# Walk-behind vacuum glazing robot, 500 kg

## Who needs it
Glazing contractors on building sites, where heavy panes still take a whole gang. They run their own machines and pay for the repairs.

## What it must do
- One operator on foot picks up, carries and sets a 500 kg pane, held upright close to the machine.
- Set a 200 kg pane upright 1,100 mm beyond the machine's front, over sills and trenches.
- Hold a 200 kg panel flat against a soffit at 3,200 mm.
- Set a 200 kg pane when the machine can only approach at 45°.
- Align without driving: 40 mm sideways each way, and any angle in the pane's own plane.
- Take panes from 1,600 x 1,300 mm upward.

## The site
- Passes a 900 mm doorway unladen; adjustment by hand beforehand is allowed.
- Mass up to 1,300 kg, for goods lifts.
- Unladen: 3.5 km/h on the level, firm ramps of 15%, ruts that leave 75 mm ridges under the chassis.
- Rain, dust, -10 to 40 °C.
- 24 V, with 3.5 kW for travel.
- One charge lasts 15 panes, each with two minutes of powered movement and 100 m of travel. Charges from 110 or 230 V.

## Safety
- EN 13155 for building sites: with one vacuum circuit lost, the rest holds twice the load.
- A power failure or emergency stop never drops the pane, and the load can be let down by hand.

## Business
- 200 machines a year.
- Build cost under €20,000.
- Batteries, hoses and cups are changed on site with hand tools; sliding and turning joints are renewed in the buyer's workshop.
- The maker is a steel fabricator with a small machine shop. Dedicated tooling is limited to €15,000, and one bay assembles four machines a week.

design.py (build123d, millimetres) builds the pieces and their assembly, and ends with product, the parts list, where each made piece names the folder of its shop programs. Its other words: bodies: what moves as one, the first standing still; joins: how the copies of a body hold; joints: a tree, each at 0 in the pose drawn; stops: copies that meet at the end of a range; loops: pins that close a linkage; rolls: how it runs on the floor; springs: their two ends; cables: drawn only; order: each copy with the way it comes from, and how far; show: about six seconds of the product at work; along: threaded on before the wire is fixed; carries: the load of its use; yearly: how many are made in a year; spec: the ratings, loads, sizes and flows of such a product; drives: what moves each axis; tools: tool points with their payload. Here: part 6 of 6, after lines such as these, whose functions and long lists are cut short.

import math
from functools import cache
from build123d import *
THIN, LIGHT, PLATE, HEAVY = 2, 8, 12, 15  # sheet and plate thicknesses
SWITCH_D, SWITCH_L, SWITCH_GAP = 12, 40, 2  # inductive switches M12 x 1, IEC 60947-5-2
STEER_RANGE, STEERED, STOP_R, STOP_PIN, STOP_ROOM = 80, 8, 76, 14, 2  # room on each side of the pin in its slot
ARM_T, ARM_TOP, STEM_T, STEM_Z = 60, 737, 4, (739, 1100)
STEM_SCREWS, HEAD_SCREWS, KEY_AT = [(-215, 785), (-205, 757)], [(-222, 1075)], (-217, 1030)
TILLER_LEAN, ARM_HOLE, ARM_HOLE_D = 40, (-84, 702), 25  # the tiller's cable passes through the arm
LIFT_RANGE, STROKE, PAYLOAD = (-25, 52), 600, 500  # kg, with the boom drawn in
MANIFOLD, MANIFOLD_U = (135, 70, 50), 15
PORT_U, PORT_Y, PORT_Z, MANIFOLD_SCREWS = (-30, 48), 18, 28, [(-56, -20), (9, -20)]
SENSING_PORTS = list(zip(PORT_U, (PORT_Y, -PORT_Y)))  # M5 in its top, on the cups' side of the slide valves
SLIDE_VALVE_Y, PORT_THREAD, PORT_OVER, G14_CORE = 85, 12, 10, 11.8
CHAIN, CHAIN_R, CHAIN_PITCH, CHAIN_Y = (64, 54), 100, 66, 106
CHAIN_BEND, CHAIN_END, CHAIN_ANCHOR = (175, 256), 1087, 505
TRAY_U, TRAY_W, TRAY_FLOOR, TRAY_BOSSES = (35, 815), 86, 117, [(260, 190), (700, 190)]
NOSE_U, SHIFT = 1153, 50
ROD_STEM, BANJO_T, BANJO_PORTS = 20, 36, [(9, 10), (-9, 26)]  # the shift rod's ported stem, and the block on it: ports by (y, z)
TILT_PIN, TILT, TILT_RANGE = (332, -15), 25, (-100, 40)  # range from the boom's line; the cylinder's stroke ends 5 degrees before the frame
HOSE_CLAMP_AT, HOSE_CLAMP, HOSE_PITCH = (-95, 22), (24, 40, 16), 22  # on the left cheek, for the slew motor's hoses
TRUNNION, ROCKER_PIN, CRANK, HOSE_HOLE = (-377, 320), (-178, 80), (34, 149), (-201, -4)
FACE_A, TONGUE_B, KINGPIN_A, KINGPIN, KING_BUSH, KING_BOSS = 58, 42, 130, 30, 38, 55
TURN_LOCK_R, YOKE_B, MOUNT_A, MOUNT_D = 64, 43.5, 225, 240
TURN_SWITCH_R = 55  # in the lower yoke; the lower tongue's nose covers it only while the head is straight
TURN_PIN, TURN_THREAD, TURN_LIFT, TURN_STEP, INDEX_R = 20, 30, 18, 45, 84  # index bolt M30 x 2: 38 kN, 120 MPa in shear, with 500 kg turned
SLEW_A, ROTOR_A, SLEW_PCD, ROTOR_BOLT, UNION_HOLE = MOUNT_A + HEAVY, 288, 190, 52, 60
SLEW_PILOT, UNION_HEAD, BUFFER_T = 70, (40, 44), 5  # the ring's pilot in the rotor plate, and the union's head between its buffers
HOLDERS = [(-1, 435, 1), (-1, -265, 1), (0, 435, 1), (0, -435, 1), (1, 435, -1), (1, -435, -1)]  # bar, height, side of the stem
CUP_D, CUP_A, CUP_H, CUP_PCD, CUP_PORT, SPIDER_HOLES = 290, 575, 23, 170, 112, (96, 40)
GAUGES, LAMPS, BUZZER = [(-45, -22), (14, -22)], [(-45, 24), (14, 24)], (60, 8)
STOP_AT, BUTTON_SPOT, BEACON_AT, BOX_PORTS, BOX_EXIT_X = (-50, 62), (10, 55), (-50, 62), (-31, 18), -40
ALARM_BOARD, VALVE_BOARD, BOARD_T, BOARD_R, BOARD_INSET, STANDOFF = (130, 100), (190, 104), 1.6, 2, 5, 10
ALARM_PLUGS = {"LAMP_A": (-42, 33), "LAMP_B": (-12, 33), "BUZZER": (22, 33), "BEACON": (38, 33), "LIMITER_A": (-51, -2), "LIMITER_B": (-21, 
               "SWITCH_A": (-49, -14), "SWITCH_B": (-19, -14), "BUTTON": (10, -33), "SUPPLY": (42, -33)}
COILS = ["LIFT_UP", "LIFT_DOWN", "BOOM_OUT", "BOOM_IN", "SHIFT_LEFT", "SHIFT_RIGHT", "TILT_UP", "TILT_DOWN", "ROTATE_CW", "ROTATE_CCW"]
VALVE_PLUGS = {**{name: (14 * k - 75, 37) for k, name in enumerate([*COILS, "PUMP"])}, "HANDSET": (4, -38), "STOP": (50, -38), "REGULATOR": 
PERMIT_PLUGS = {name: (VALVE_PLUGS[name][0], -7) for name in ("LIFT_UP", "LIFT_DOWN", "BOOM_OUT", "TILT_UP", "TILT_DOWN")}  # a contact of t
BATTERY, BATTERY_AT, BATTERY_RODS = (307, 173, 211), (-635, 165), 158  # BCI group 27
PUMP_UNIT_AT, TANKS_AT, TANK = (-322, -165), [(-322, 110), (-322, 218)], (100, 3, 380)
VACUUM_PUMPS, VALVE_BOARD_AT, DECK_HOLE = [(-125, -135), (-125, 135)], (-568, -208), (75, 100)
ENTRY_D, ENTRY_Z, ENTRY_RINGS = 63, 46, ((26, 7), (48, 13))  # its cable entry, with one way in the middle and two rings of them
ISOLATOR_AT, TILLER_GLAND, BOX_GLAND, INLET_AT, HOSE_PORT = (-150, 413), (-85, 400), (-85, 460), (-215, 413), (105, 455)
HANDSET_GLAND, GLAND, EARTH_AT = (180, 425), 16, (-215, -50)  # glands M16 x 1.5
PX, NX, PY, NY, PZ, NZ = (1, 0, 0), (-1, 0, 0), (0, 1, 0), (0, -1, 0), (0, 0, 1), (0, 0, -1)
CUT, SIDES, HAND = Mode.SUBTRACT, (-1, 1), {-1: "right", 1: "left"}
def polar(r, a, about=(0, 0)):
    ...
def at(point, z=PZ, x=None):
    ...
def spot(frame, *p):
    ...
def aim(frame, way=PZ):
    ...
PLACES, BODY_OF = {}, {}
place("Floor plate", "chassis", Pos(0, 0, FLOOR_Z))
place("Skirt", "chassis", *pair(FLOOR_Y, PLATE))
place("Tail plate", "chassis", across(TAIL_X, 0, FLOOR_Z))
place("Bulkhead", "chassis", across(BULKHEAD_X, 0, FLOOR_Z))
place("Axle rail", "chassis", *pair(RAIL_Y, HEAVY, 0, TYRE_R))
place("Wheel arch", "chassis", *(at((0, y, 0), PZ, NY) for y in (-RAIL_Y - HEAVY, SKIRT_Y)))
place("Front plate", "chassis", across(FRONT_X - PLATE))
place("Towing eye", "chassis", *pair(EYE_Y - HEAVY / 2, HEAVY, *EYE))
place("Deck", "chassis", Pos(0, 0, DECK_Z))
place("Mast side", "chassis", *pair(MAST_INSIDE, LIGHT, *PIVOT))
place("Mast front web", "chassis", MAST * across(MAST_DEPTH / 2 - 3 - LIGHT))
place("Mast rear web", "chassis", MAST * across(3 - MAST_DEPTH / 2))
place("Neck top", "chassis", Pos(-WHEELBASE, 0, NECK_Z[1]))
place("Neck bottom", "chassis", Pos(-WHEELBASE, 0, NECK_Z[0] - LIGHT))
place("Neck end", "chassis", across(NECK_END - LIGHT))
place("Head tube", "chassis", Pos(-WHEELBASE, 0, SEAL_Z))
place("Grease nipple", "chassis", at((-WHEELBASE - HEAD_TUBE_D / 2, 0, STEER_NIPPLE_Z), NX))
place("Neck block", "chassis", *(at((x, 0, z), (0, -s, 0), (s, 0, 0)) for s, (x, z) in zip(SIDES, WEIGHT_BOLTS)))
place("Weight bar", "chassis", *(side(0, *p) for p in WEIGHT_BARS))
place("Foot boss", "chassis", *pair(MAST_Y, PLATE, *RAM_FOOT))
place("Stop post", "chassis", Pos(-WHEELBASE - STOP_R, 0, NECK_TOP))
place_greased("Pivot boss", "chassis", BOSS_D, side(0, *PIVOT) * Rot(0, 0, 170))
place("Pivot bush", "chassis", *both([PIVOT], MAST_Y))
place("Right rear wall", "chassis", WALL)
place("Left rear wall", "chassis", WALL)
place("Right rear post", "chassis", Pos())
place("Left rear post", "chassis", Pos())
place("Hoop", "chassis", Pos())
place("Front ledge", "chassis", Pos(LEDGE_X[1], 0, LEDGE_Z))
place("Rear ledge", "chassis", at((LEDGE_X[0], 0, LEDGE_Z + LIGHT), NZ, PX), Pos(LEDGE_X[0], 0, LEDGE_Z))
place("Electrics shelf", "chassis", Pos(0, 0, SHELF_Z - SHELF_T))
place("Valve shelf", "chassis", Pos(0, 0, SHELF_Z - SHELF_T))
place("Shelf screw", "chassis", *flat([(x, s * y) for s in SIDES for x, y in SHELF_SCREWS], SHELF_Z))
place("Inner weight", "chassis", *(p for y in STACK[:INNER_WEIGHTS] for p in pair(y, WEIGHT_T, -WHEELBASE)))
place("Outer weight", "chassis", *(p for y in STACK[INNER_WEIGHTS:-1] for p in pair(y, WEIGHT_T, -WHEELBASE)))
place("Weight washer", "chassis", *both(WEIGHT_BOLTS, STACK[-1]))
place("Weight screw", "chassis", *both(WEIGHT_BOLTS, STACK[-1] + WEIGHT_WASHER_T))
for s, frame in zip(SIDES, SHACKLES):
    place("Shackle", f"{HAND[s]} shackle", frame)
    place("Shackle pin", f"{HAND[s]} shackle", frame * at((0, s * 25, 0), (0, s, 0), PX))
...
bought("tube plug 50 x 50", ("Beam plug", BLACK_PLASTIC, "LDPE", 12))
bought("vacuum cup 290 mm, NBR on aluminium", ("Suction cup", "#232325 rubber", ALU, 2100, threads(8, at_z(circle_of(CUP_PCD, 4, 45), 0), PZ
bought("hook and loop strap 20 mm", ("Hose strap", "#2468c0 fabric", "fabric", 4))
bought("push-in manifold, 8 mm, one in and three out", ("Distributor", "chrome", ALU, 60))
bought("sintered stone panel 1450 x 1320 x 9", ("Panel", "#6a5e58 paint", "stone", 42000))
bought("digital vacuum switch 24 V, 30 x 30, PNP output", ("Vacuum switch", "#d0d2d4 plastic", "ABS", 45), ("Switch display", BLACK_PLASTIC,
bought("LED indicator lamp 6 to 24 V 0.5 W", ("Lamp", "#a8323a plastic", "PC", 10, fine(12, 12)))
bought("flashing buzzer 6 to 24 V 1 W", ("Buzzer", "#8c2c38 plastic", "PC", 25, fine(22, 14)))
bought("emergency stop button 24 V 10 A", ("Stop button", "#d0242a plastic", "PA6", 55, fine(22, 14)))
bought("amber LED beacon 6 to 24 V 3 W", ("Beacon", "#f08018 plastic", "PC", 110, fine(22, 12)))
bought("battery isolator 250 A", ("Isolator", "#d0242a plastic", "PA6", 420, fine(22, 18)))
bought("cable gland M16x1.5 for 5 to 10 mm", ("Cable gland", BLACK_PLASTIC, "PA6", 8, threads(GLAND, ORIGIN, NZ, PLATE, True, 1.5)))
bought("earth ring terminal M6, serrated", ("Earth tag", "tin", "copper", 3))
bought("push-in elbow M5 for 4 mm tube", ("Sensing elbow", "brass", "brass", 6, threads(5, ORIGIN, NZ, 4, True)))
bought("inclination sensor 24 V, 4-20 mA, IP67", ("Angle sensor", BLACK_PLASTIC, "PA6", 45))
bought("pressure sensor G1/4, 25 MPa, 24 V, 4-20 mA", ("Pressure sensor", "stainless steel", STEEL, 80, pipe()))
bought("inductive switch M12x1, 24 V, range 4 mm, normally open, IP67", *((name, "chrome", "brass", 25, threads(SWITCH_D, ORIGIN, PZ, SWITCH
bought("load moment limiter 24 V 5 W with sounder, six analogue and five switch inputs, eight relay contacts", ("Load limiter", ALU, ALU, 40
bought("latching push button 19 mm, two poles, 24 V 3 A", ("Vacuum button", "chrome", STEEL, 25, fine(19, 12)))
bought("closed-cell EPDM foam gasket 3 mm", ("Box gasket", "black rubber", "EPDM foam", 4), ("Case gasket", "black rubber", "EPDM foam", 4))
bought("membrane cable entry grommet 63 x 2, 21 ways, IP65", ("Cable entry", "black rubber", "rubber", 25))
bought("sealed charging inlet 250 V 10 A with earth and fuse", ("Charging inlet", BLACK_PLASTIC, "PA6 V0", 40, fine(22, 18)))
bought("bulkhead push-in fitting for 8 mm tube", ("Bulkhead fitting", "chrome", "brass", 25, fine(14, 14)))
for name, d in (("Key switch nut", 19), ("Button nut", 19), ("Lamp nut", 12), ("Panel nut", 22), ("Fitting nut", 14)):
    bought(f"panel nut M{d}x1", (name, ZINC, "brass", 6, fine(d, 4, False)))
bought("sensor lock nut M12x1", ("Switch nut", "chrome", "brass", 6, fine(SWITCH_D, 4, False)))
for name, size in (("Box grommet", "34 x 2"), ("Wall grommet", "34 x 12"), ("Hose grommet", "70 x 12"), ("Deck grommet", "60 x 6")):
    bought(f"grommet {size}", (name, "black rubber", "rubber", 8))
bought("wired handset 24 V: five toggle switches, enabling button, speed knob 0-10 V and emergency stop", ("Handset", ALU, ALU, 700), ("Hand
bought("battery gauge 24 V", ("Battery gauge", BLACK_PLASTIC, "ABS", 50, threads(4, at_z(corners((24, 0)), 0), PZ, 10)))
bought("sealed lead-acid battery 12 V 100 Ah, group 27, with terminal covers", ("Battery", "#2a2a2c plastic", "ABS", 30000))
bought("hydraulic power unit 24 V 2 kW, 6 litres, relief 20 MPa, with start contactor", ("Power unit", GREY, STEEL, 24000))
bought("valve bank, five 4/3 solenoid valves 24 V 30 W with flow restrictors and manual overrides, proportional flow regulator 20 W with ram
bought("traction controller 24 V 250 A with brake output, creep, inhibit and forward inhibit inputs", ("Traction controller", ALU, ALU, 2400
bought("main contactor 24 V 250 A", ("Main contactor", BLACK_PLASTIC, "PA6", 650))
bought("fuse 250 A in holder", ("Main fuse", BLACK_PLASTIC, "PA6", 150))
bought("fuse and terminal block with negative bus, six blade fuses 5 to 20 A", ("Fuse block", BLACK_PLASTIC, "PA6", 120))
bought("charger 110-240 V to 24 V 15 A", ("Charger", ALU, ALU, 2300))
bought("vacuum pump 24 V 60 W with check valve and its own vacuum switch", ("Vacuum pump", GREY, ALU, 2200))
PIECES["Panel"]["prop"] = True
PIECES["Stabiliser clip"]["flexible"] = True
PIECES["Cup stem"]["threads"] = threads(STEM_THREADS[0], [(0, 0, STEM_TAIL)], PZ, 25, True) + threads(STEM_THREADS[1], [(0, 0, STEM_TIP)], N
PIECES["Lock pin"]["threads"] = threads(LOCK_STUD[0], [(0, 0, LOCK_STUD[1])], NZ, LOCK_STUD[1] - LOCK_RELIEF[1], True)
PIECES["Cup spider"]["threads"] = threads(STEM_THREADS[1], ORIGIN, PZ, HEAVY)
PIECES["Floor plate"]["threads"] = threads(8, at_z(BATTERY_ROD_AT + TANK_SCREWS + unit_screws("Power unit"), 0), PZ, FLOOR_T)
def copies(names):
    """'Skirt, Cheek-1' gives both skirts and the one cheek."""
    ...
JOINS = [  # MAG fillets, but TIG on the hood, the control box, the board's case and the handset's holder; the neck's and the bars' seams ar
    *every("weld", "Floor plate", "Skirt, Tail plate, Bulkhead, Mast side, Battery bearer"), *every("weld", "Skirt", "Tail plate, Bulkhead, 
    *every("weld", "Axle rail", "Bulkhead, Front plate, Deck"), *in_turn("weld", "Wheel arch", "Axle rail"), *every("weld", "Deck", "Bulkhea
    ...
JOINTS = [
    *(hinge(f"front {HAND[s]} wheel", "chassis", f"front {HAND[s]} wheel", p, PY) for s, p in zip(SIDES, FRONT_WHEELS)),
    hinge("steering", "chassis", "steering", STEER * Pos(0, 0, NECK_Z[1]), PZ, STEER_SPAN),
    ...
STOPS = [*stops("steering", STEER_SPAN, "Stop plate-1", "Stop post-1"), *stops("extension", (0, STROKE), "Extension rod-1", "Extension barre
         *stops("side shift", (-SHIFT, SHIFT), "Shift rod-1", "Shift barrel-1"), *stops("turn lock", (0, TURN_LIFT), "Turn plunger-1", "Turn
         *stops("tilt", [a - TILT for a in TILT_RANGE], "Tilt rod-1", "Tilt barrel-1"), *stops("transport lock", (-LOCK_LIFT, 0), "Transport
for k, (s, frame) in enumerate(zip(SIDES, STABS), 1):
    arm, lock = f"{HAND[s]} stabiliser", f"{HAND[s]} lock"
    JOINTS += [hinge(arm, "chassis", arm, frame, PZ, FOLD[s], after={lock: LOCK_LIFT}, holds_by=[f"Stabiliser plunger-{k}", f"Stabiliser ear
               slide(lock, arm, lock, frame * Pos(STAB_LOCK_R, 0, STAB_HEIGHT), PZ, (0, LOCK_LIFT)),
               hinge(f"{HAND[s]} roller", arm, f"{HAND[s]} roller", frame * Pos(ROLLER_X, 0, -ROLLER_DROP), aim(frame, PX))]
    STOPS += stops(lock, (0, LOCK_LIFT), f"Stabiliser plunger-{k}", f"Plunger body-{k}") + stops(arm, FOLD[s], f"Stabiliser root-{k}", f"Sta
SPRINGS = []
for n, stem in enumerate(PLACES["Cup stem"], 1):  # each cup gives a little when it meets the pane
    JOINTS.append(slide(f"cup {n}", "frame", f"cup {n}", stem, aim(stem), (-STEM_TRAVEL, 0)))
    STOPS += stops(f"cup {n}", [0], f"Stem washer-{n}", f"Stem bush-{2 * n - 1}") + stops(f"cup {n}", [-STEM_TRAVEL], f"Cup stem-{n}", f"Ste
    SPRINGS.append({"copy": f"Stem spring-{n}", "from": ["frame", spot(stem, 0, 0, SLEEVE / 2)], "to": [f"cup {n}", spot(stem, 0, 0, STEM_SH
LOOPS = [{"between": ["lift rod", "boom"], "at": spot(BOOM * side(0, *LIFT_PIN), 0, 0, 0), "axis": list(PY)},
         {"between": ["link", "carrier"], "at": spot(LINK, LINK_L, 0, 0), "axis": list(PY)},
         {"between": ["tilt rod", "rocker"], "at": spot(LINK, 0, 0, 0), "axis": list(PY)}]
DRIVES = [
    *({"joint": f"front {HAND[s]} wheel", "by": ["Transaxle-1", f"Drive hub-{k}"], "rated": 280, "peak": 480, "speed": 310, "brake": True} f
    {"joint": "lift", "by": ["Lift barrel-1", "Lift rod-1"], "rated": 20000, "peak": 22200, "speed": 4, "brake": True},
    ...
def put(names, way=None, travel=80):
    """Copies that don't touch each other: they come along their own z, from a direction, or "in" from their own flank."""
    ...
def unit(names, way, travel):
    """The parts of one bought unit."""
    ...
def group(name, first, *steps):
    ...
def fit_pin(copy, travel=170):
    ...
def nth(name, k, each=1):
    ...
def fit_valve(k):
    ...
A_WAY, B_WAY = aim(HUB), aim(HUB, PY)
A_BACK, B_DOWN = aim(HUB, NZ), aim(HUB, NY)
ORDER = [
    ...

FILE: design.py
    *group("box", "Box body", put("Box rear side", NX), put("Box front side", PX), put("Box rim"), put(nth("Standoff", 0, 6), PY, 20), put("Bulkhead fitting", None, 30), put("Fitting nut, Box grommet", None, 20)),
    *put("@box", NY), *put("Box screw", None, 20), *put("Alarm board", NY, 120), *put(nth("Board screw", 0, 6), None, 10),
    *put("Stop button, Beacon, Vacuum button", None, 50), *put("Panel nut-2, Panel nut-3, Button nut", None, 42), *put("Box gasket", None, 20),
    *group("lid", "Box lid", *(unit(nth("Vacuum switch", k) + nth("Switch display", k), aim(LID), 50) for k in (0, 1)), put("Lamp, Buzzer", None, 50), put("Lamp nut, Panel nut-1", None, 42)),
    *put("@lid", aim(LID), 60), *put("Lid screw", None, 20), *group("handset holder", "Handset holder", put("Holder end", PZ)), *put("@handset holder", PY), *put("Holder fixing screw", None, 20), *unit("Handset, Handset stop", PZ, 60),
    *(s for k in (0, 1) for s in (
        *group(f"bracket {k + 1}", nth("Stabiliser pad", k), put(nth("Stabiliser ear", k), (0, SIDES[k], 0))), *put(f"@bracket {k + 1}", (0, SIDES[k], 0)), *put(nth("Stabiliser screw", k, 4), None, 110),
        *group(f"stabiliser {k + 1}", nth("Stabiliser root", k), put(nth("Upper lug", k) + nth("Lower lug", k), aim(STABS[k], NX)), put(nth("Stabiliser arm", k)),
               put(nth("Roller cheek", 2 * k), aim(STABS[k], PX)), put(nth("Roller bridge", k)), put(nth("Roller cheek", 2 * k + 1), aim(STABS[k], PX)),
               group(f"roller {k + 1}", nth("Stabiliser roller", k), put(nth("Roller sleeve", k))), put(f"@roller {k + 1}", NZ), put(nth("Roller bolt", k)), put(nth("Roller nut", k), None, 30)),
        *put(f"@stabiliser {k + 1}", aim(STABS[k], PX), 120), *put(nth("Pin stop screw", k), None, 20), *put(nth("Stabiliser pin", k), None, 80), *put(nth("Stabiliser clip", k), aim(PLACES["Stabiliser clip"][k], PX), 36),
        *unit(nth("Plunger body", k) + nth("Stabiliser plunger", k), PZ, 30))),
    *group("boom", "Outer boom", put("Boom cap", NX), put("Shoe lug", NZ), put("Heel plate, Lift lug, Tray boss", "in"), put("Heel ring", "in"), put("Lifting bar", PZ),
           group("inner boom", "Inner boom", put("Nose plate", "in"), put("Guide tube", NY, 130), put("Chain bracket"), put("Guide bush"), put("Pad shim", None, 20), put("Wear pad", None, 20)), put("@inner boom", PX, 1200),
           put("Boom shoe", NZ), fit_pin("Shoe pin-1", 90),
           put("Wear puck", None, 20), put("Side pad plate", "in"), put("Top pad plate", NX, 230), put("Pad plate screw, Puck screw", None, 25), put("Puck nut", None, 20),
           put("Angle sensor", None, 30), put("Angle sensor screw", None, 20),
           group("extension cylinder", "Extension barrel, Extension rod", fit_valve(1)), put("@extension cylinder", NZ, 200), fit_pin("Extension pin-1"), fit_pin("Rod pin-1")),
    *put("@boom", PZ, 300), *fit_pin("Boom pin-1"), *fit_pin("Lift pin-1"),
    *put("Vacuum manifold"), *put("Manifold screw"), *put("Vacuum gauge, Sensing elbow", None, 20), *(s for k in (0, 1) for s in unit(nth("Vacuum filter", k) + nth("Filter bowl", k), PX, 20)),
    *put("Brass elbow", None, 20), *put("Slide valve", NZ, 20), *put("Hose coupling", None, 20),
    *put("Chain tray", PY), *put("Tray screw", None, 20), *unit("Chain anchor, Drag chain, Chain pin", PZ, 300), *put("Anchor screw, Chain screw", None, 25),
    *group("carriage", "Back plate", put("Right end plate, Left end plate", NX), put("Cheek, Left cheek", PX, 200), put("Cheek gusset", "in"), put("Hose clamp", None, 30), put("Hose clamp screw", None, 30)),
    *put("@carriage", PX, 200), *fit_pin("Guide rod-1", 280), *fit_pin("Guide rod-2", 280),
    *unit("Shift barrel, Shift rod", NY, 330), *put("Shift flange screw", None, 30), *put("Port block"), *put("Rod nut"),
    *group("rocker", "Rocker boss", put("Rocker plate", "in"), put("Rocker bush")), *put("@rocker", (0.6, 0, 0.8), 250), *fit_pin("Fork pin-1"),
    *group("carrier", "Carrier face", put("Index tongue, Lower tongue", A_WAY), put("Kingpin boss", None, 100), put("Carrier side", A_BACK), put("Pivot boss-2", None, 120),
           put("Pivot bush-3, Pivot bush-4, Kingpin bush")), *put("@carrier", A_WAY, 200), *fit_pin("Tilt pin-1"),
    *group("tilt cylinder", "Tilt barrel, Tilt rod", fit_valve(2)), *put("@tilt cylinder", PZ, 120), *put("Trunnion cap", None, 40), *put("Cap screw", None, 30),
    *group("link", "Link spacer", put("Curved link", "in"), put("Link bush", None, 20)), *put("@link", aim(LINK), 120), *fit_pin("Link pin-1", 100), *fit_pin("Link pin-2", 100),
    *group("yoke", "Slew mount", put("Upper yoke, Lower yoke", A_BACK), put("Yoke gusset", A_BACK), put("Lock sleeve"), put("Turn switch", None, 30), put("Switch nut-3", None, 30),
           group("transport lock", "Transport plunger body, Transport plunger", put("Lock pin", A_WAY, 20)), put("@transport lock", A_BACK, 75),
           unit("Slew housing, Slew ring, Slew motor", A_WAY, 80), put("Slew screw", None, 40),
           unit("Union stator, Union rotor", A_BACK, 240), put("Union screw", None, 25)),
    *put("Grease nipple", None, 15), *put("@yoke", A_WAY, 140), *fit_pin("Kingpin-1", 125), *unit("Turn plunger body, Turn plunger", B_WAY, 40),
    *group("cross", "Main beam", put("Middle bar"), put("Frame rib", A_BACK), put("Union buffer", None, 14), put("Distributor"), put("Distributor screw", None, 35),
           put("Rotor plate", A_BACK), put("Rib screw", None, 50)),
    *put("@cross", A_WAY, 60), *put("Rotor screw", None, 80),  # the two tubes are then pushed into the union's head, along the channel between the ribs
    *(s for k in (0, 1) for s in (
        *group(f"bar {k + 1}", nth("Cross sleeve", k), put(nth("Cup bar", k, 2)), put([f"Bar socket-{2 * k + 1}"], B_DOWN, 500), put([f"Bar socket-{2 * k + 2}"], B_WAY, 500), put(nth("Sleeve boss", k))),
        *put(f"@bar {k + 1}", (0, SIDES[k], 0), 90))),
    *put("Star knob", None, 80), *put("Beam plug", None, 20), *({"put": [c], "in_place": "tied"} for c in copies("Hose strap")),
    *(s for k, (_, height, _) in enumerate(HOLDERS) for s in (
        *group(f"sucker {k + 1}", nth("Suction cup", k), put(nth("Cup spider", k), A_BACK), put(nth("Cup screw", k, 4) + nth("Cup fitting", k), None, 30), put(nth("Cup stem", k), A_BACK, 30), put(nth("Stem spring", k), A_BACK, 100)),
        *group(f"holder {k + 1}", nth("Holder sleeve", k), put(nth("Holder boss", k) + nth("Index boss", k)), put(nth("Stem boss", k), (0, HOLDERS[k][2], 0)), put(nth("Stem bush", k, 2), None, 20)),
        *put(f"@holder {k + 1}", B_WAY if height > 0 else B_DOWN, 560 - abs(height)), *unit(nth("Holder plunger body", k) + nth("Holder plunger", k), A_BACK, 30), *put(nth("Bar stop screw", k), None, 15),
        *put(nth("Holder knob", k), None, 30), *put(f"@sucker {k + 1}", A_WAY, 110), *put(nth("Stem washer", k), None, 40), *put(nth("Stem nut", k) + nth("Guide screw", k), None, 40))),
    *put("Panel", A_WAY)]


# ---------------------------------------------------------------- hoses and cables
HOSE, WIRE, RED, BLUE = "black rubber", "black plastic", "#f0453c plastic", "#2c3a9c plastic"


def via(body, frame, *stations):
    """Points (x, y, z) of a frame on one body; a fourth item is the direction there."""
    return [(body, spot(frame, *p[:3]), aim(frame, p[3]) if len(p) > 3 else None) for p in stations]


def fixed(*stations):
    return via("chassis", Pos(), *stations)


def cable(d, finish, *runs):
    stations = [s for run in runs for s in run]
    through = []
    for k, (body, point, way) in enumerate(stations):
        way = Vector(way) if way else (Vector(point) - Vector(stations[k - 1][1])).normalized() + (Vector(stations[k + 1][1]) - Vector(point)).normalized()
        through.append([body, point, [round(v, 4) for v in way.normalized()]])
    return {"d": d, "finish": finish, "through": through}


def on_unit(name, *stations):
    return via("chassis", UNIT[name], *stations)


def coil(low, high, turns, radius=24, top="boom"):
    """A coiled hose or cord from the chassis up to a body."""
    frame, length, count = at(low, Vector(high) - Vector(low), PY), math.dist(low, high), 6 * turns
    return [s for k in range(count + 1) for s in via("chassis" if k < count / 2 else top, frame,
            (*polar(radius, 60 * k), length * k / count, (*polar(radius, 60 * k + 90), length / turns / math.tau)))]


def chain_lane(y, out, leave=CHAIN_END):
    """From the sleeve under the tray, in a wide turn round the tray's end and through the drag chain."""
    (u, w), r, y = CHAIN_BEND, CHAIN_R + out, CHAIN_Y + y
    turn, end = HOSE_TURN - out, TRAY_U[1] + 5
    low = w - r - 2 * turn
    return (via("boom", BOOM, (SLEEVE_END, y, 84 + out, PX), (end - 150, y, low, PX), (end, y, low, PX), (end + turn, y, low + turn, PZ), (end, y, w - r, NX), (CHAIN_ANCHOR, y, w - r, NX))
            + via("nose", BOOM, (u, y, w - r, NX), (u - r, y, w, PZ), (u, y, w + r, PX), (leave, y, w + r, PX)))


def box_way(dx, dy):
    """Out through the rear wall and up into the control box."""
    return via("chassis", on_wall(BOX_GLAND), (dy, -dx, -50, PZ), (dy, -dx, 4, PZ)) + via("chassis", BOX, (BOX_EXIT_X - dx, -BOX_HIGH - 30, 45 - dy, PY), (BOX_EXIT_X - dx, -BOX_HIGH + 6, 45 - dy, PY))


def cup_end(k):
    return via(f"cup {k + 1}", CUPS[k], (0, CUP_PORT, -18, PZ))


def plug(frame, x, y):
    """A lead's end in a board's upright socket."""
    return via("chassis", frame, (x, y, BOARD_T + 9, NZ))


def backward(run):
    return [(body, point, way and [-v for v in way]) for body, point, way in run[::-1]]


def terminal(s, end):
    """From under the cover of a battery's rear (-1) or front (1) terminal, inward over the clamp."""
    x, z, inward = BATTERY_AT[0] + end * TERMINAL_X, BATTERY_TOP + 15, (0, -s, 0)
    return fixed((x, s * (BATTERY_AT[1] + TERMINAL_Y - TERMINAL_COVER[1] / 2), z, inward), (x, s * 130, z, inward))


def to_limiter(socket, lane=0):
    """Between power unit and tanks, and over the charger."""
    y = LIMITER_SOCKETS[socket] / 2
    return fixed((-400, y - 10, 630 + lane), (-250, y - 15, 575 + lane), (-100, y - 65, 530 + lane), (-20, y - 88, 490 + lane)) + on_unit("Load limiter", (-48, LIMITER_SOCKETS[socket], 22, PX))


def out_of_case(point, way):
    """From a socket of the valve board, under the case's lid and through one way of the cable entry."""
    y, z = ENTRY_WAYS[way]
    rise = via("chassis", CASE_AT, (30 - point[0], (y - 2 * point[1]) / 3, ENTRY_Z + 12 + z / 2)) if point[0] > -30 else []
    return backward(plug(VALVES, *point)) + rise + via("chassis", ENTRY, (y, z, -THIN - 2, PZ), (y, z, 8, PZ)) + via("chassis", ENTRY, (y + 30, z / 2 + 32, 46 + y / 2))


def to_clamp(y, z, out=HOSE_CLAMP[2] / 2):
    """From the drag chain round the carriage's end plate, with slack for the side shift, to the hose clamp."""
    return via("carriage", NOSE, (50, 175 + y, 160), (135, 165 + y, 60 + z)) + via("carriage", CLAMP, (-HOSE_CLAMP[0] / 2 - 4, -z, out, PX), (HOSE_CLAMP[0] / 2 + 4, -z, out, PX))


SLEEVE_END, HOSE_TURN, (ALARM,), (VALVES,) = 330, 62, PLACES["Alarm board"], PLACES["Valve board"]

OIL = [  # SAE 100R17 hoses for 21 MPa, which bend to 45 mm; the eight that go to the boom lie in one sleeve with its sensors' leads, listed as one cable
    *(cable(14, HOSE, on_unit("Power unit", (x, 58, 352, PY)), fixed((-322 + x, -40, 535 + 30 * k), (-372 + 12 * k, 42 - 24 * k, 596 + 14 * k)), on_unit("Valve bank", (200, -40 + 32 * k, 48), (128, -16 + 32 * k, 35, NX))) for k, x in enumerate((-20, 20))),
    *(cable(10, HOSE, on_unit("Valve bank", (76 + 24 * k, -36, 30, NY)), fixed((-530 + 24 * k, 45, 582), (-526 + 22 * k, -35, 650 + 12 * k), (-580, -85 - 8 * k, 690 + 14 * k), (-655, -100 - 4 * k, 668 + 20 * k)),
            via("lift barrel", LIFT_FRAME * LIFT_VALVE_AT, (26 * k - 50, -44, 15, PY), (26 * k - 50, -22, 15, PY))) for k in (0, 1)),
    cable(46, HOSE, on_unit("Valve bank", (-128, 0, 36, (-1, -0.2, 0.5))), via("chassis", on_wall(HOSE_PORT), (0, 0, -4, (0, -0.5, 1))), fixed((-1130, 100, 860, (-0.6, 0, 0.8)), (-1228, 100, 1090, PZ)),
          via("boom", BOOM, (60, CHAIN_Y, 84, PX), (SLEEVE_END, CHAIN_Y, 84, PX))),
    *(cable(12, HOSE, via("boom", BOOM, (SLEEVE_END, 78, 90, PX), (480, 76, 90, PX), (600 + 150 * k, 30, 84, NY), (600 + 150 * k, -30, 84, NY), (480, -78 - 13 * k, 92, NX), (325 - 80 * k, -82 - 13 * k, 92, NX)),
            via("boom", EXT_FRAME * EXT_VALVE_AT, (25 - 80 * k, 22, 15, NY))) for k in (0, 1)),
    *(cable(10, HOSE, chain_lane(y, 7), via("nose", NOSE, (-10, CHAIN_Y + y + 25, 250, PZ)), via("tilt barrel", TILT_FRAME, (64, -70 - y, -30, NZ), (66, -y / 2 - 6, -190, NZ), (77, -y / 2 - 6 + 36 * s, -326, NZ))) for s, y in ((0.4, -18), (-0.4, -6))),
    *(cable(10, HOSE, chain_lane(y, -7, 800), via("nose", BOOM, (842, CHAIN_Y + y, 329, (1, 0, -1.1)), (900, CHAIN_Y + y + 25, 245)), via("carriage", SHIFT_END, (-120, v, HEAVY + z, PX), (-40, v, HEAVY + z, PX)))
      for y, (v, z) in zip((-6, 6), BANJO_PORTS)),
    *(cable(10, HOSE, chain_lane(y, 7), to_clamp(y, z), via("carriage", TILT_AT, (10, 150, -10 + z), (20, 300 + y, -20)),  # the loop past the clamp is long enough for every tilt and side turn
            via("yoke", HUB, (340 + y, -30, 150), (245 + y, -40, 240), (174 + 1.5 * y, WORM[0] - 31, SLEW_A + WORM[1], PY))) for y, z in ((6, -HOSE_PITCH / 2), (18, HOSE_PITCH / 2)))]
VACUUM = [
    *(cable(8, colour, fixed((x - 59, y, DECK_TOP + 134, PZ), (x - 120, (y + 2 * ty) / 3, 640), (tx + 22, ty, TANK_TOP + 18, NZ))) for colour, (x, y), (tx, ty) in zip((BLUE, RED), VACUUM_PUMPS, TANKS_AT)),
    *(cable(8, colour, fixed((tx - 22, ty, TANK_TOP + 18, PZ), (-420, ty / 2, 680 + 12 * k), (-520, -50, 722 + 10 * k), (-760, -90, 722 + 10 * k)), box_way(-6, 12 * k - 6),
            via("chassis", BOX, (GAUGES[k][0], -10, 45, PY)), via("chassis", BOX_FITTINGS[k], (0, 0, -18, PZ))) for k, (colour, (tx, ty)) in enumerate(zip((BLUE, RED), TANKS_AT))),
    *(cable(4, colour, via("boom", SENSING[k], (-16, 0, 9, NX)), via("boom", BOOM, (-62 + 40 * k, 30 + 8 * k, 288 + 6 * k), (-62, 115 + 5 * k, 245), (-62, 132 + 5 * k, 130, NZ)),  # sensing tubes, from the cups' side of the valves
            fixed((-1245, 132 + 5 * k, 1090, NZ), (-1222 - 5 * k, 110, 930), (-1168 - 5 * k, 30, 872), (-1112 - 5 * k, -52, 835), (-1082 - 5 * k, -78, 768)),
            via("chassis", BOX, (BOX_EXIT_X - 10, -BOX_HIGH - 20, 48 - 6 * k, PY), (BOX_EXIT_X - 10, -BOX_HIGH + 6, 48 - 6 * k, PY), (GAUGES[k][0] / 2 - 10, -50, 38)), via("chassis", LID, (GAUGES[k][0] + 8, GAUGES[k][1], -30, PZ)))
      for k, colour in enumerate((BLUE, RED))),
    *(cable(8, colour, via("chassis", BOX_FITTINGS[k], (0, 0, 20, PZ)), coil(low, high, turns), via("boom", SLIDE_VALVES[k], (0, 0, -132, PZ)))
      for k, (colour, low, high, turns) in enumerate(((BLUE, (-1030, -122, 1062), (-1092, -122, 1268), 8), (RED, (-950, -122, 1056), (-1032, -122, 1268), 7)))),
    *(cable(8, colour, via("boom", FILTERS[k], (0, 0, 112, PZ)), via("boom", BOOM, (222, y + 6, 282, PZ), (185, y + 14, 312, NX), (90, 30 + y / 3, 306, NX), (0, 90 + y / 3, 240), (-20, 100 + y / 3, 140, NZ), (40, CHAIN_Y + y / 3, 96, PX)))
      for k, (colour, y) in enumerate(((BLUE, PORT_Y), (RED, -PORT_Y)))),
    *(cable(9, HOSE, chain_lane(y, -7), via("carriage", NOSE, (20, 175 + y / 2, 140), (40, 215 + y / 2, 20), (95, 185 + y / 2, -70)), via("carriage", TILT_AT, (HOSE_HOLE[0], 70, HOSE_HOLE[1] + z, NY), (HOSE_HOLE[0], -45, HOSE_HOLE[1] + z, NY), (-140, -92, z - 4, PX), (20, -92, z, PX)),
            via("yoke", HUB, (-92, 2 * z, 165), (-52, 2 * z, MOUNT_A - 20, PX))) for y, z in ((-18, -5), (18, 5))),
    *(cable(8, colour, via("frame", FRAME, (0, s * UNION_HEAD[1] / 2, -37, (0, s, 0)), (0, s * 170, -37, (0, s, 0)), (-40, s * 215, -22), (-40, s * 225, 22), (0, s * (DISTRIBUTOR_B + 54), 34, (0, -s, 0)))) for colour, s in ((RED, 1), (BLUE, -1))),
    *(cable(8, colour, via("frame", FRAME, (k * 20, s * DISTRIBUTOR_B, 34, (k, 0, 0)), (k * 200, s * 22, 31, (k, 0, 0)), (k * 480, s * 22, 31, (k, 0, 0)), *((k * x, y, z) for x, y, z in loop)), cup_end(cup))
      for colour, s, k, cup, loop in ((RED, 1, -1, 0, [(590, 180, 44), (610, 290, 150), (600, 420, 75), (570, 530, 90)]), (RED, 1, 1, 4, [(595, 190, 34), (610, 330, 80), (570, 530, 100)]),
                                      (BLUE, -1, -1, 1, [(600, -115, 34), (640, -280, 50), (620, -430, 50), (570, -410, 120)]), (BLUE, -1, 1, 5, [(600, -115, 34), (610, -330, 80), (570, -530, 100)]))),
    *(cable(8, colour, via("frame", FRAME, (0, s * (DISTRIBUTOR_B - 54), 34, (0, -s, 0)), (-s * 30, -s * 40, 52), (-s * 26, -s * 240, 38), (-30, -s * 420, 70), (20, -s * 540, 110)), cup_end(cup)) for colour, s, cup in ((RED, 1, 3), (BLUE, -1, 2)))]

# Supply: two 12 V 100 Ah batteries in series, 24 V; every return goes to the controller's B- stud, and none through the chassis.
#   Drive rail, 250 A: battery, main fuse, isolator, main contactor, 35 mm2. Both stop buttons and the key switch are in series with the contactor's coil.
#     Travel motor (146 A, 250 A peak), its brake and Hall sensors: traction controller, three 35 mm2 phases and an 8 mm cable.
#     Pump motor (110 A): start contactor on the power unit, 35 mm2; its coil is driven by the valve board, and that output inhibits travel, so the two never add.
#     Throttle, belly button, key switch and battery gauge: traction controller, 9 mm cable through the steering loop.
#   Valve rail, 10 A fuse, from behind the contactor: valve board, 6 mm cable.
#     Ten valve coils (1.25 A each, one at a time): a 4 mm cable each; the handset's switches are the board's inputs, 8 mm coiled cord.
#     Flow regulator (0.8 A): 4 mm cable; the handset's knob sets every axis from a tenth of its speed up, with a ramp of 0.3 s.
#   Control rail, 5 A fuse, from behind the isolator: key switch, controller, the contactor's coil and the load limiter, 4 mm cables.
#     Two pressure sensors, three stroke sensors, the angle sensor, the turn switch and two stabiliser switches, a 5 mm cable each, and both vacuum signals: load limiter;
#     its contacts go to the valve board's permit plugs and the controller's creep, inhibit and forward inhibit inputs.
#   Vacuum rails, from behind the isolator but ahead of the contactor, so that a stop never drops the pane: a 5 A fuse and a 6 mm cable for each pump (2.5 A), which has its own switch.
#   Alarm rail, 5 A fuse, from there too: alarm board, 6 mm cable, and through the vacuum button the two vacuum switches.
#     Each switch holds a relay up while its cups have over 0.6 bar. A relay that drops, for that or for a lost lead or supply, works its lamp, the buzzer and the beacon, from the rail or the board's 9 V cell.
#   Charger, 110 to 240 V in, 24 V 15 A out: 8 mm cable from the fused inlet, whose earth has a screw of its own in the deck; 7 mm cable through a 20 A fuse to the main fuse.
ELECTRIC = [
    cable(11, WIRE, terminal(-1, -1), fixed((-705, 0, BATTERY_TOP - 8, PY)), backward(terminal(1, -1))),
    cable(11, RED, terminal(-1, 1), fixed((-500, -62, BATTERY_TOP + 15, (0.3, 1, 0)), (-484, -22, 530, PZ), (-484, -26, 600), (-515, -62, 634)), on_unit("Main fuse", (-30, 0, 42, NZ))),
    cable(11, RED, on_unit("Main fuse", (30, 0, 42, PZ)), fixed((-560, -140, 680, NX), (-780, -165, 690, NX)), via("chassis", on_wall(ISOLATOR_AT), (-5, 0, -70, PZ))),
    cable(11, RED, via("chassis", on_wall(ISOLATOR_AT), (6, 0, -70, NZ)), fixed((-700, -125, 700, PX)), on_unit("Main contactor", (-13, 0, 92, NZ))),
    cable(11, RED, on_unit("Main contactor", (13, 0, 92, PZ)), fixed((-655, -120, 680, NX)), on_unit("Traction controller", (56, 48, 74, NZ))),
    cable(11, RED, on_unit("Main contactor", (13, 4, 92, (0.4, 0, 1))), fixed((-450, -80, 725, PX)), on_unit("Power unit", (-10, 82, 500, NZ))),
    cable(11, WIRE, terminal(1, 1), fixed((-500, 62, BATTERY_TOP + 15, (0.3, -1, 0)), (-484, 22, 530, PZ), (-484, 5, 650), (-560, -80, 722), (-700, -110, 680)), on_unit("Traction controller", (28, 48, 74, NZ))),
    cable(11, WIRE, on_unit("Traction controller", (28, 48, 74, (0.3, -0.3, 1))), fixed((-620, -180, 668, PX), (-470, -175, 668, PX)), on_unit("Power unit", (-57, 0, 480, PX))),
    *(cable(11, "#f07020 plastic", on_unit("Traction controller", (-28 * k, 48, 74, PZ)), fixed((-690, -72 - 12 * k, 740, PX), (-520, -60 - 12 * k, 744, PX), (-330, 10 - 12 * k, 690), (-100, 70 - 12 * k, 560), (75, 112 - 12 * k, 440, NZ), (50, 112 - 12 * k, 345), (-5, 112 - 12 * k, 320, NX))) for k in range(3)),
    cable(8, WIRE, on_unit("Traction controller", (16, -52, 76, PZ)), fixed((-640, -200, 690, PX), (-440, -60, 670), (-250, 20, 600), (-60, 75, 520), (60, 90, 420, NZ), (40, 85, 350), (-5, 75, 335, NX))),
    cable(9, WIRE, on_unit("Traction controller", (-16, -52, 76, PZ)), fixed((-820, -140, 660)), via("chassis", on_wall(TILLER_GLAND), (0, 0, -30, PZ), (0, 0, 26, PZ)), fixed((-1050, -130, 604), (-1130, -190, 602), (-1215, -150, 625)),
          via("steering", STEER, *((ARM_HOLE[0], s * ARM_T / 2, ARM_HOLE[1], PY) for s in SIDES), (-90, 70, 738), (-116, 34, 800), (-164, 0, 828, (-1, 0, 0.1)), (-196, 0, 856), (-212, 0, 940), (-222, 0, STEM_Z[1] - 42, PZ))),
    cable(5, WIRE, via("chassis", GAUGE, (0, -65, 230, PY)), fixed((-1090, -30, 800), (-1060, -70, 720)), via("chassis", on_wall(BOX_GLAND), (0, -10, 4, NZ), (0, -10, -40, NZ)), fixed((-815, -180, 675)), on_unit("Traction controller", (0, -52, 76, NZ))),
    cable(5, WIRE, on_unit("Main contactor", (0, 24, 40, (0, 0.5, 1))), fixed((-640, -66, 660), (-790, -85, 708)), box_way(3, -9), via("chassis", box_wall(-1, STOP_AT), (6, -4, -40, (0.3, 0, 1)))),
    cable(4, WIRE, via("steering", STEER, (KEY_AT[0], -8, KEY_AT[1], PY), (KEY_AT[0], 14, STEM_Z[1] - 42, PZ))),
    *(cable(4, WIRE, via("chassis", LID, (*p, -30, NZ)), plug(ALARM, *ALARM_PLUGS[f"SWITCH_{circuit}"])) for circuit, p in zip("AB", GAUGES)),
    *(cable(3, WIRE, via("chassis", LID, (*p, depth, NZ)), plug(ALARM, *ALARM_PLUGS[name])) for name, p, depth in zip(("LAMP_A", "LAMP_B", "BUZZER"), (*LAMPS, BUZZER), (-22, -22, -32))),
    cable(3, WIRE, via("chassis", box_wall(1, BEACON_AT), (0, 0, -12, NZ)), via("chassis", BOX, (40, 0, 56)), plug(ALARM, *ALARM_PLUGS["BEACON"])),
    cable(4, WIRE, via("chassis", box_wall(-1, BUTTON_SPOT), (0, 0, -28, NZ)), via("chassis", BOX, (-5, -15, 52)), plug(ALARM, *ALARM_PLUGS["BUTTON"])),
    cable(6, WIRE, on_unit("Fuse block", (-34, 0, 18, NX)), fixed((-590, -128, 610), (-680, -135, 715), (-800, -105, 722)), box_way(2, 0), via("chassis", BOX, (10, -50, 50)), plug(ALARM, *ALARM_PLUGS["SUPPLY"])),
    *(cable(3, WIRE, backward(plug(ALARM, *ALARM_PLUGS[f"LIMITER_{circuit}"])), via("chassis", BOX, (-38, -30, 40)), backward(box_way(3, dy)), fixed((-790, -75, 730), (-560, -50, 712)), to_limiter(0, dy))
      for circuit, dy in zip("AB", (7.5, 10.5))),
    *(cable(4, WIRE, out_of_case(VALVE_PLUGS[name], 8 + (6 - k) % 13), fixed((-440 - 2 * k, -70, 690), (-480 - 4 * k, 40, 720), (-500 - 50 * (k // 2), 145 + SIDES[k % 2] * 64, 716)),
            on_unit("Valve bank", (100 - 50 * (k // 2), SIDES[k % 2] * 64, 136, NZ))) for k, name in enumerate(COILS)),
    cable(4, WIRE, out_of_case(VALVE_PLUGS["REGULATOR"], 15), fixed((-430, 0, 700), (-450, 200, 660)), on_unit("Valve bank", (132, 70, 50, NZ))),
    cable(4, WIRE, out_of_case(VALVE_PLUGS["STOP"], 16), fixed((-470, -122, 640), (-580, -128, 605)), on_unit("Main contactor", (8, -24, 40, (-0.5, 1, 0)))),
    cable(4, WIRE, out_of_case(VALVE_PLUGS["PUMP"], 17), fixed((-480, -195, 660), (-690, -205, 660)), on_unit("Traction controller", (-8, -52, 76, NZ))),
    *(cable(4, WIRE, out_of_case(p, 1 + k), fixed((-425, -90, 640 + 4 * k)), to_limiter(1, 4 * k)) for k, p in enumerate(PERMIT_PLUGS.values())),
    cable(4, WIRE, on_unit("Fuse block", (5, 8, 34, PZ)), fixed((-465, -70, 630)), to_limiter(2)),
    cable(4, WIRE, on_unit("Traction controller", (-24, -52, 76, PZ)), fixed((-700, -190, 680), (-480, -60, 670)), to_limiter(2, 6)),
    cable(5, WIRE, via("lift barrel", PRESSURE_SENSORS[0], (0, 0, 46, PZ)), fixed((-425, 5, 462), (-392, 5, 540)), to_limiter(3)[1:]),
    cable(5, WIRE, via("lift barrel", PRESSURE_SENSORS[1], (0, 0, 46, PZ)), fixed((-720, 35, 505), (-670, 66, 510, PX), (-470, 66, 505, PX), (-385, 20, 545)), to_limiter(3, 4)[1:]),
    cable(5, WIRE, via("lift barrel", LIFT_FRAME, (*LIFT_SOCKET, PX)), fixed((-420, -5, 430), (-380, -5, 525)), to_limiter(3, -5)[1:]),

    *(cable(5, WIRE, via("chassis", p, (0, 0, SWITCH_L, PZ)), fixed((-262, s * 240, 245, PZ), (-252, s * 240, 420, PZ), (-245, s * 150, 545), (-200, s * 40 - 30, 560)), to_limiter(2, 5 * s)[2:])
      for s, p in zip(SIDES, PLACES["Stabiliser switch"])),
    cable(8, WIRE, on_unit("Valve bank", (-128, 26, 56, (-0.5, 0, 1))), fixed((-750, 170, 700), (-620, 110, 735), (-480, 40, 690)), to_limiter(3, 8)),  # the boom's four sensors, out of the sleeve
    cable(5, WIRE, via("boom", ANGLE_SENSOR, (0, -28, 11, NY)), via("boom", BOOM, (150, 42, 92, PX), (195, 46, 90), (SLEEVE_END - 80, CHAIN_Y - 23, 86, (1, 1, 0)))),
    cable(5, WIRE, via("boom", EXT_FRAME, (*STROKE_SOCKET, NY)), via("boom", BOOM, (SLEEVE_END - 60, CHAIN_Y - 8, 62, (1, 0.3, 0.6)))),
    cable(5, WIRE, chain_lane(-12, 16), via("nose", NOSE, (-20, CHAIN_Y + 25, 262, PZ)), via("tilt barrel", TILT_FRAME, (74, -66, -40, NZ), (52, -42, -250, NZ), (20, -66, -395), (*TILT_SOCKET, PY))),
    cable(5, WIRE, chain_lane(0, 16), to_clamp(12, -HOSE_PITCH / 2, 19), via("carriage", TILT_AT, (0, 160, -25), (20, 290, -40)),  # tied to the slew motor's hoses
          via("yoke", HUB, (200, -70, 150), (60, -105, KINGPIN_A + TURN_SWITCH_R)), via("yoke", TURN_SWITCH, (0, 0, SWITCH_L, NZ))),
    *(cable(6, RED, on_unit("Main contactor", (x, -4, 92, (0.3, -0.6, 1))), fixed((-575, -122 + x / 3, 640)), on_unit("Fuse block", (u, -8, 34, NZ))) for x, u in ((-13, -25), (13, -15))),
    cable(6, WIRE, on_unit("Traction controller", (28, 48, 74, (0.5, -0.3, 1))), fixed((-660, -126, 610)), on_unit("Fuse block", (-34, -6, 16, (1, 0, -0.3)))),
    cable(4, WIRE, on_unit("Fuse block", (-5, -8, 34, PZ)), fixed((-540, -135, 650), (-660, -200, 660)), on_unit("Traction controller", (24, -52, 76, NZ))),
    cable(4, WIRE, on_unit("Traction controller", (8, -52, 76, PZ)), fixed((-705, -150, 650), (-665, -126, 612)), on_unit("Main contactor", (0, -24, 40, (0.5, 1, 0)))),
    cable(6, RED, on_unit("Main fuse", (30, 6, 38, PY), (60, 36, 36, PX), (90, 4, 30, NY)), on_unit("Fuse block", (34, 15, 23, NX))),
    cable(6, WIRE, out_of_case(VALVE_PLUGS["SUPPLY"], 6), fixed((-432, -130, 606)), on_unit("Fuse block", (34, -14, 22, (-1, 0, -0.5)))),
    cable(6, WIRE, out_of_case(VALVE_PLUGS["PUMP"], 7), fixed((-400, -90, 625)), on_unit("Power unit", (-40, 115, 460), (0, 101, 465, NY))),
    cable(8, WIRE, out_of_case(VALVE_PLUGS["HANDSET"], 0), fixed((-450, -90, 705), (-520, 60, 740, PY), (-720, 165, 730, NX)), via("chassis", on_wall(HANDSET_GLAND), (0, 0, -30, PZ), (0, 0, 26, PZ)),
          coil((-1030, 185, 690), (-1080, 190, 965), 16, 22, "chassis"), via("chassis", HANDSET, (88, 84, 24), (88, 44, 44, NY))),
    *(cable(6, WIRE, on_unit("Fuse block", (34, 8 * s, 18, PX)), fixed((-400, -50 + 8 * s, 560), (-240, 8 * s, 520), (-150, s * 80, 520), (-60, y - s * 10, DECK_TOP + 85, NZ))) for s, (x, y) in zip(SIDES, VACUUM_PUMPS)),
    cable(7, WIRE, on_unit("Charger", (-108, -25, 40, NX)), fixed((-300, -30, 470), (-420, -70, 590), (-468, -110, 612)), on_unit("Fuse block", (20, 0, 34, NZ))),
    cable(8, WIRE, via("chassis", on_wall(INLET_AT), (0, 0, -30, NZ)), fixed((-760, -250, 668), (-420, -258, 668, PX), (-240, -230, 600), (-230, -60, 520)), on_unit("Charger", (-108, 0, 50, PX))),
    cable(3.5, "#8fbf2a plastic", via("chassis", on_wall(INLET_AT), (6, 0, -30, NZ)), fixed((-760, -242, 660), (-420, -250, 660, PX), (-250, -220, 590), (-258, -70, 470), (EARTH_AT[0] - 20, EARTH_AT[1], DECK_TOP + 3, PX)))]
CABLES = OIL + VACUUM + ELECTRIC

product = {
    "name": "Walk-behind glazing robot, 500 kg",
    "yearly": 200,
    "pieces": PIECES,
    "bodies": {body: [c for c, b in BODY_OF.items() if b == body] for body in dict.fromkeys(BODY_OF.values())},
    "joins": JOINS,
    "joints": JOINTS,
    "stops": STOPS,
    "loops": LOOPS,
    "springs": SPRINGS,
    "drives": DRIVES,
    "carries": [{"on": copies("Suction cup"), "newtons": round(PAYLOAD * 9.81)}],
    "tools": [{"on": "Rotor plate-1", "at": spot(HUB, 0, 0, CUP_A), "payload_kg": PAYLOAD}],
    "rolls": {"along": list(PX), "wheels": [[f"{end} {HAND[s]} wheel", f"Tyre-{2 * i + k}"] for i, end in enumerate(("front", "rear")) for k, s in enumerate(SIDES, 1)]},
    "cables": CABLES,
    "order": ORDER,
    "show": [
        {"move": {"roll": 500, "steering": -STEERED, "tilt": -TILT}, "seconds": 0.9},
        {"move": {"lift": 30, "tilt": -TILT - 30, "extension": STROKE, "turn lock": TURN_LIFT}, "seconds": 1.2},
        {"move": {"rotation": 90, "side shift": SHIFT, "side turn": -TURN_STEP}, "seconds": 1},
        {"move": {"side shift": -SHIFT, "side turn": 0}, "seconds": 0.7},
        {"move": {"turn lock": 0}, "seconds": 0.2},
        {"move": {"lift": LIFT_RANGE[1], "tilt": 90 - LIFT_RANGE[1] - TILT}, "seconds": 1.1},
        {"move": {"lift": 0, "tilt": 0, "extension": 0, "rotation": 0, "side shift": 0, "steering": 40}, "seconds": 1.4}],
    "spec": {"grams": 1136000, "volts": 24, "watts": 3500,
             "flows": [{"of": "air", "bar": 0.7, "in": spot(MANIFOLD_AT, MANIFOLD[0] / 2 - PORT_THREAD, y, PORT_Z), "out": spot(MANIFOLD_AT, u, PORT_THREAD - MANIFOLD[1] / 2, PORT_Z), "bore": 6}
                       for u, y in SENSING_PORTS]},
}
